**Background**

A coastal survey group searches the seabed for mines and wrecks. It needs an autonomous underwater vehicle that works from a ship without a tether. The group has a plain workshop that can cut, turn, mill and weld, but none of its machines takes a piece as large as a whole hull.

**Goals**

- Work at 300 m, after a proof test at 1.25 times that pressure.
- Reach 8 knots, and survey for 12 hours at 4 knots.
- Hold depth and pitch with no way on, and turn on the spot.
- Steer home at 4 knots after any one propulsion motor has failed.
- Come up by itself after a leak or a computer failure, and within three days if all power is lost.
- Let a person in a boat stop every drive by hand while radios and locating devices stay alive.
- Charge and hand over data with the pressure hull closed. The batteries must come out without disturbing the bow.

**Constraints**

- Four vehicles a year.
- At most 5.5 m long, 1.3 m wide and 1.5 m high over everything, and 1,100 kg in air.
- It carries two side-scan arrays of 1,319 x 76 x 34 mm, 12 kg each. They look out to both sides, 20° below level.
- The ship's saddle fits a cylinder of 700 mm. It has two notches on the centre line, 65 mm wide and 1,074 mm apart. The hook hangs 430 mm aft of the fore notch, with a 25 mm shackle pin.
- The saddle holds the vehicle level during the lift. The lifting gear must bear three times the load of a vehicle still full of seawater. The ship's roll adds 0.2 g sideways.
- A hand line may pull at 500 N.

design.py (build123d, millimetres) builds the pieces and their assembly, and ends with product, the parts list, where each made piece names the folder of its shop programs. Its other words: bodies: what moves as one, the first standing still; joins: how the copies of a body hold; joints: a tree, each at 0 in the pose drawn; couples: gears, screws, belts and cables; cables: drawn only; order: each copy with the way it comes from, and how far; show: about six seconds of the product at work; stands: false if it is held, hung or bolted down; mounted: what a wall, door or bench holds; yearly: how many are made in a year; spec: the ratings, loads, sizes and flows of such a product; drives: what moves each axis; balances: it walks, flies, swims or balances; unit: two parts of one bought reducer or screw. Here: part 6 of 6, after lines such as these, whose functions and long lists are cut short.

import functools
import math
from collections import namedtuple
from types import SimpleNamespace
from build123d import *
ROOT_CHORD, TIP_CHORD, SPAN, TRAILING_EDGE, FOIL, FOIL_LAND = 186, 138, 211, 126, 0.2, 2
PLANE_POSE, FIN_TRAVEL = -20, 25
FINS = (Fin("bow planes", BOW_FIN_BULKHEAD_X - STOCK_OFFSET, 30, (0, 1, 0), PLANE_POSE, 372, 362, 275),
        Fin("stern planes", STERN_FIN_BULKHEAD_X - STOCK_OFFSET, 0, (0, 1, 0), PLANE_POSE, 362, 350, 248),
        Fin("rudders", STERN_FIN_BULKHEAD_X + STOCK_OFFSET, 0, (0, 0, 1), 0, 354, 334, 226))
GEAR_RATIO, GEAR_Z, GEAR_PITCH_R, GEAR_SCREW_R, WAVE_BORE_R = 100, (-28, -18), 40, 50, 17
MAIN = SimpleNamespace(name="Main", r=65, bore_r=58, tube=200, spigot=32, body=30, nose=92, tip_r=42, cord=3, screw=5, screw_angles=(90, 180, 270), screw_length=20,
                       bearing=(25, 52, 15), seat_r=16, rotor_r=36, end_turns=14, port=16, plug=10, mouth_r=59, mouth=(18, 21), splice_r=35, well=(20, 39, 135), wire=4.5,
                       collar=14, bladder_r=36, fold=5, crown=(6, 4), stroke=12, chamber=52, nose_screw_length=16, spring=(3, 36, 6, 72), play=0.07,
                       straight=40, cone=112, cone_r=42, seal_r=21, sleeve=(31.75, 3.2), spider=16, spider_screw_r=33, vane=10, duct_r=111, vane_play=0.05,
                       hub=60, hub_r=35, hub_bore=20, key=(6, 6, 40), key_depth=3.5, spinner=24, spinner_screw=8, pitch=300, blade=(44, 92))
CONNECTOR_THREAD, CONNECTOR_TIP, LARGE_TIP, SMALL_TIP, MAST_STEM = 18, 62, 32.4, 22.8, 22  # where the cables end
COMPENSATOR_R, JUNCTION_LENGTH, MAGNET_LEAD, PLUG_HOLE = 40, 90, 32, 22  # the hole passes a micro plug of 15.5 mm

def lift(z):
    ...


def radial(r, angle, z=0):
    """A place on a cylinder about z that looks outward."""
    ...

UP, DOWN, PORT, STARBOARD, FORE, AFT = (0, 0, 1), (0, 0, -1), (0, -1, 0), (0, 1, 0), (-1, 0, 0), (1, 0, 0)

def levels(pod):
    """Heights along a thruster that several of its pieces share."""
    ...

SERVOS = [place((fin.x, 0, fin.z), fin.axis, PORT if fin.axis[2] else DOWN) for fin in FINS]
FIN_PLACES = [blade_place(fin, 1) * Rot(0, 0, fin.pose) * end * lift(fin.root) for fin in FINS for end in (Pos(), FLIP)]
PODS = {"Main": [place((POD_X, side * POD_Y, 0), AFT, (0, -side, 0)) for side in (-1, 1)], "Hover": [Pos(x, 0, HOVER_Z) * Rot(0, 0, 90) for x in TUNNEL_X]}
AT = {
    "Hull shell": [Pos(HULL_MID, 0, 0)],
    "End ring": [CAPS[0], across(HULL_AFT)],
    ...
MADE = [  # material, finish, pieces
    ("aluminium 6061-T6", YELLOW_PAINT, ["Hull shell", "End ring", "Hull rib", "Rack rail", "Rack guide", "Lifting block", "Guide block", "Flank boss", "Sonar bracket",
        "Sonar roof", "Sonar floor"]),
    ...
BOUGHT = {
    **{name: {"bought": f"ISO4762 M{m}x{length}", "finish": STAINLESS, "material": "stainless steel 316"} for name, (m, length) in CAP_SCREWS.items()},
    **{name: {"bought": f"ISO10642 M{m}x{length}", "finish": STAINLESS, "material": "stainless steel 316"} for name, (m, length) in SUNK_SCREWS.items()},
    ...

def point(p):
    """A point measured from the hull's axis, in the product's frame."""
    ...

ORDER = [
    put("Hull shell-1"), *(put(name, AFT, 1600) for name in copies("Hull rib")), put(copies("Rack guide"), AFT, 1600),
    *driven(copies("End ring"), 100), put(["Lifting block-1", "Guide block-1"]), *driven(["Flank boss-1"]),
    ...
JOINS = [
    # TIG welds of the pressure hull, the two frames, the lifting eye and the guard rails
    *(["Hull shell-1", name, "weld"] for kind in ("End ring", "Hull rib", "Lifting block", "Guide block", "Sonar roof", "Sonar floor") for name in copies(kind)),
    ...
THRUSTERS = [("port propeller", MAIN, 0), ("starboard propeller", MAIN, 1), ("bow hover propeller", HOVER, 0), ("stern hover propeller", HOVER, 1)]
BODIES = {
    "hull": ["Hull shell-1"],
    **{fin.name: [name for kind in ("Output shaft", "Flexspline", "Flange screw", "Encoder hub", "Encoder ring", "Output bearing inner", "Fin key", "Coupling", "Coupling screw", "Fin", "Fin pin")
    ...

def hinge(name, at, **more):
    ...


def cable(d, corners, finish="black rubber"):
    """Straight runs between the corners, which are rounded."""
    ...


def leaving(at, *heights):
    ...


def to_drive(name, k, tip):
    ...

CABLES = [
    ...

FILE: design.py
    cable(8, [*leaving(AT["Compensator"][1] * radial(COMPENSATOR_R, 0, 80), 0, 100), (4250, -140, -155), *to_drive("Oil nipple", 2, SMALL_TIP)], "clear"),
]


def turning(port, starboard, bow=0, stern=0):
    return dict(zip((name for name, *_ in THRUSTERS), (port, starboard, bow, stern)))


product = {
    "name": "Autonomous underwater vehicle",
    "yearly": 4,
    "pieces": {**{name: {"folder": name.lower().replace(" ", "_"), "material": material, "finish": finish} for material, finish, names in MADE for name in names}, **BOUGHT},
    "bodies": BODIES,
    "joins": JOINS,
    "joints": [*(hinge(fin.name, at, range=[-FIN_TRAVEL - fin.pose, FIN_TRAVEL - fin.pose]) for fin, at in zip(FINS, SERVOS)),
               *(hinge(f"{fin.name} rotor", at) for fin, at in zip(FINS, SERVOS)), *(hinge(name, PODS[pod.name][k] * lift(levels(pod).aft_bearing)) for name, pod, k in THRUSTERS)],
    "couples": [{"follows": f"{fin.name} rotor", "drive": fin.name, "ratio": -GEAR_RATIO, "between": [f"Wave generator-{k + 1}", f"Flexspline-{k + 1}"], "unit": True} for k, fin in enumerate(FINS)],
    "drives": [*({"joint": fin.name, "by": [f"Servo stator-{k + 1}", f"Servo rotor-{k + 1}"], "rated": 40, "peak": 60, "speed": 30} for k, fin in enumerate(FINS)),
               *({"joint": name, "by": [f"{pod.name} stator-{k + 1}", f"{pod.name} rotor-{k + 1}"],
                  **({"rated": 20, "peak": 30, "speed": 9000} if pod is MAIN else {"rated": 3.8, "peak": 7, "speed": 12000})} for name, pod, k in THRUSTERS)],
    "cables": CABLES,
    "order": ORDER,
    "show": [{"move": {**turning(720, -720), "bow planes": -PLANE_POSE, "stern planes": -PLANE_POSE}, "seconds": 1, "steady": True},
             {"move": {**turning(1800, -1800), "bow planes": -FIN_TRAVEL - PLANE_POSE, "stern planes": FIN_TRAVEL - PLANE_POSE, "rudders": -FIN_TRAVEL}, "seconds": 1.5, "steady": True},
             {"move": {**turning(3240, -3240), "bow planes": FIN_TRAVEL - PLANE_POSE, "stern planes": -FIN_TRAVEL - PLANE_POSE, "rudders": FIN_TRAVEL}, "seconds": 2, "steady": True},
             {"move": {**turning(2880, -2880, -1440, -1440), "bow planes": 0, "stern planes": 0, "rudders": 0}, "seconds": 1.5}],
    "balances": True,  # it swims
    "stands": False,
    "mounted": ["Lifting bail-1"],  # it hangs from a crane, whose saddle also steadies the guide posts
    "spec": {"size": [4900, None, 1300], "grams": 900000, "volts": 118, "ip": 68, "run_hours": 12,
             "loads": [{"on": "Fin-5", "newtons": 400, "way": list(STARBOARD), "at": point((FIN_PLACES[4] * Pos(10, 0, SPAN / 2)).position)},
                       {"on": "Port propeller-1", "newtons": 430, "way": list(FORE)}, {"on": "Tow loop-1", "newtons": 500, "way": list(FORE)}]},
}
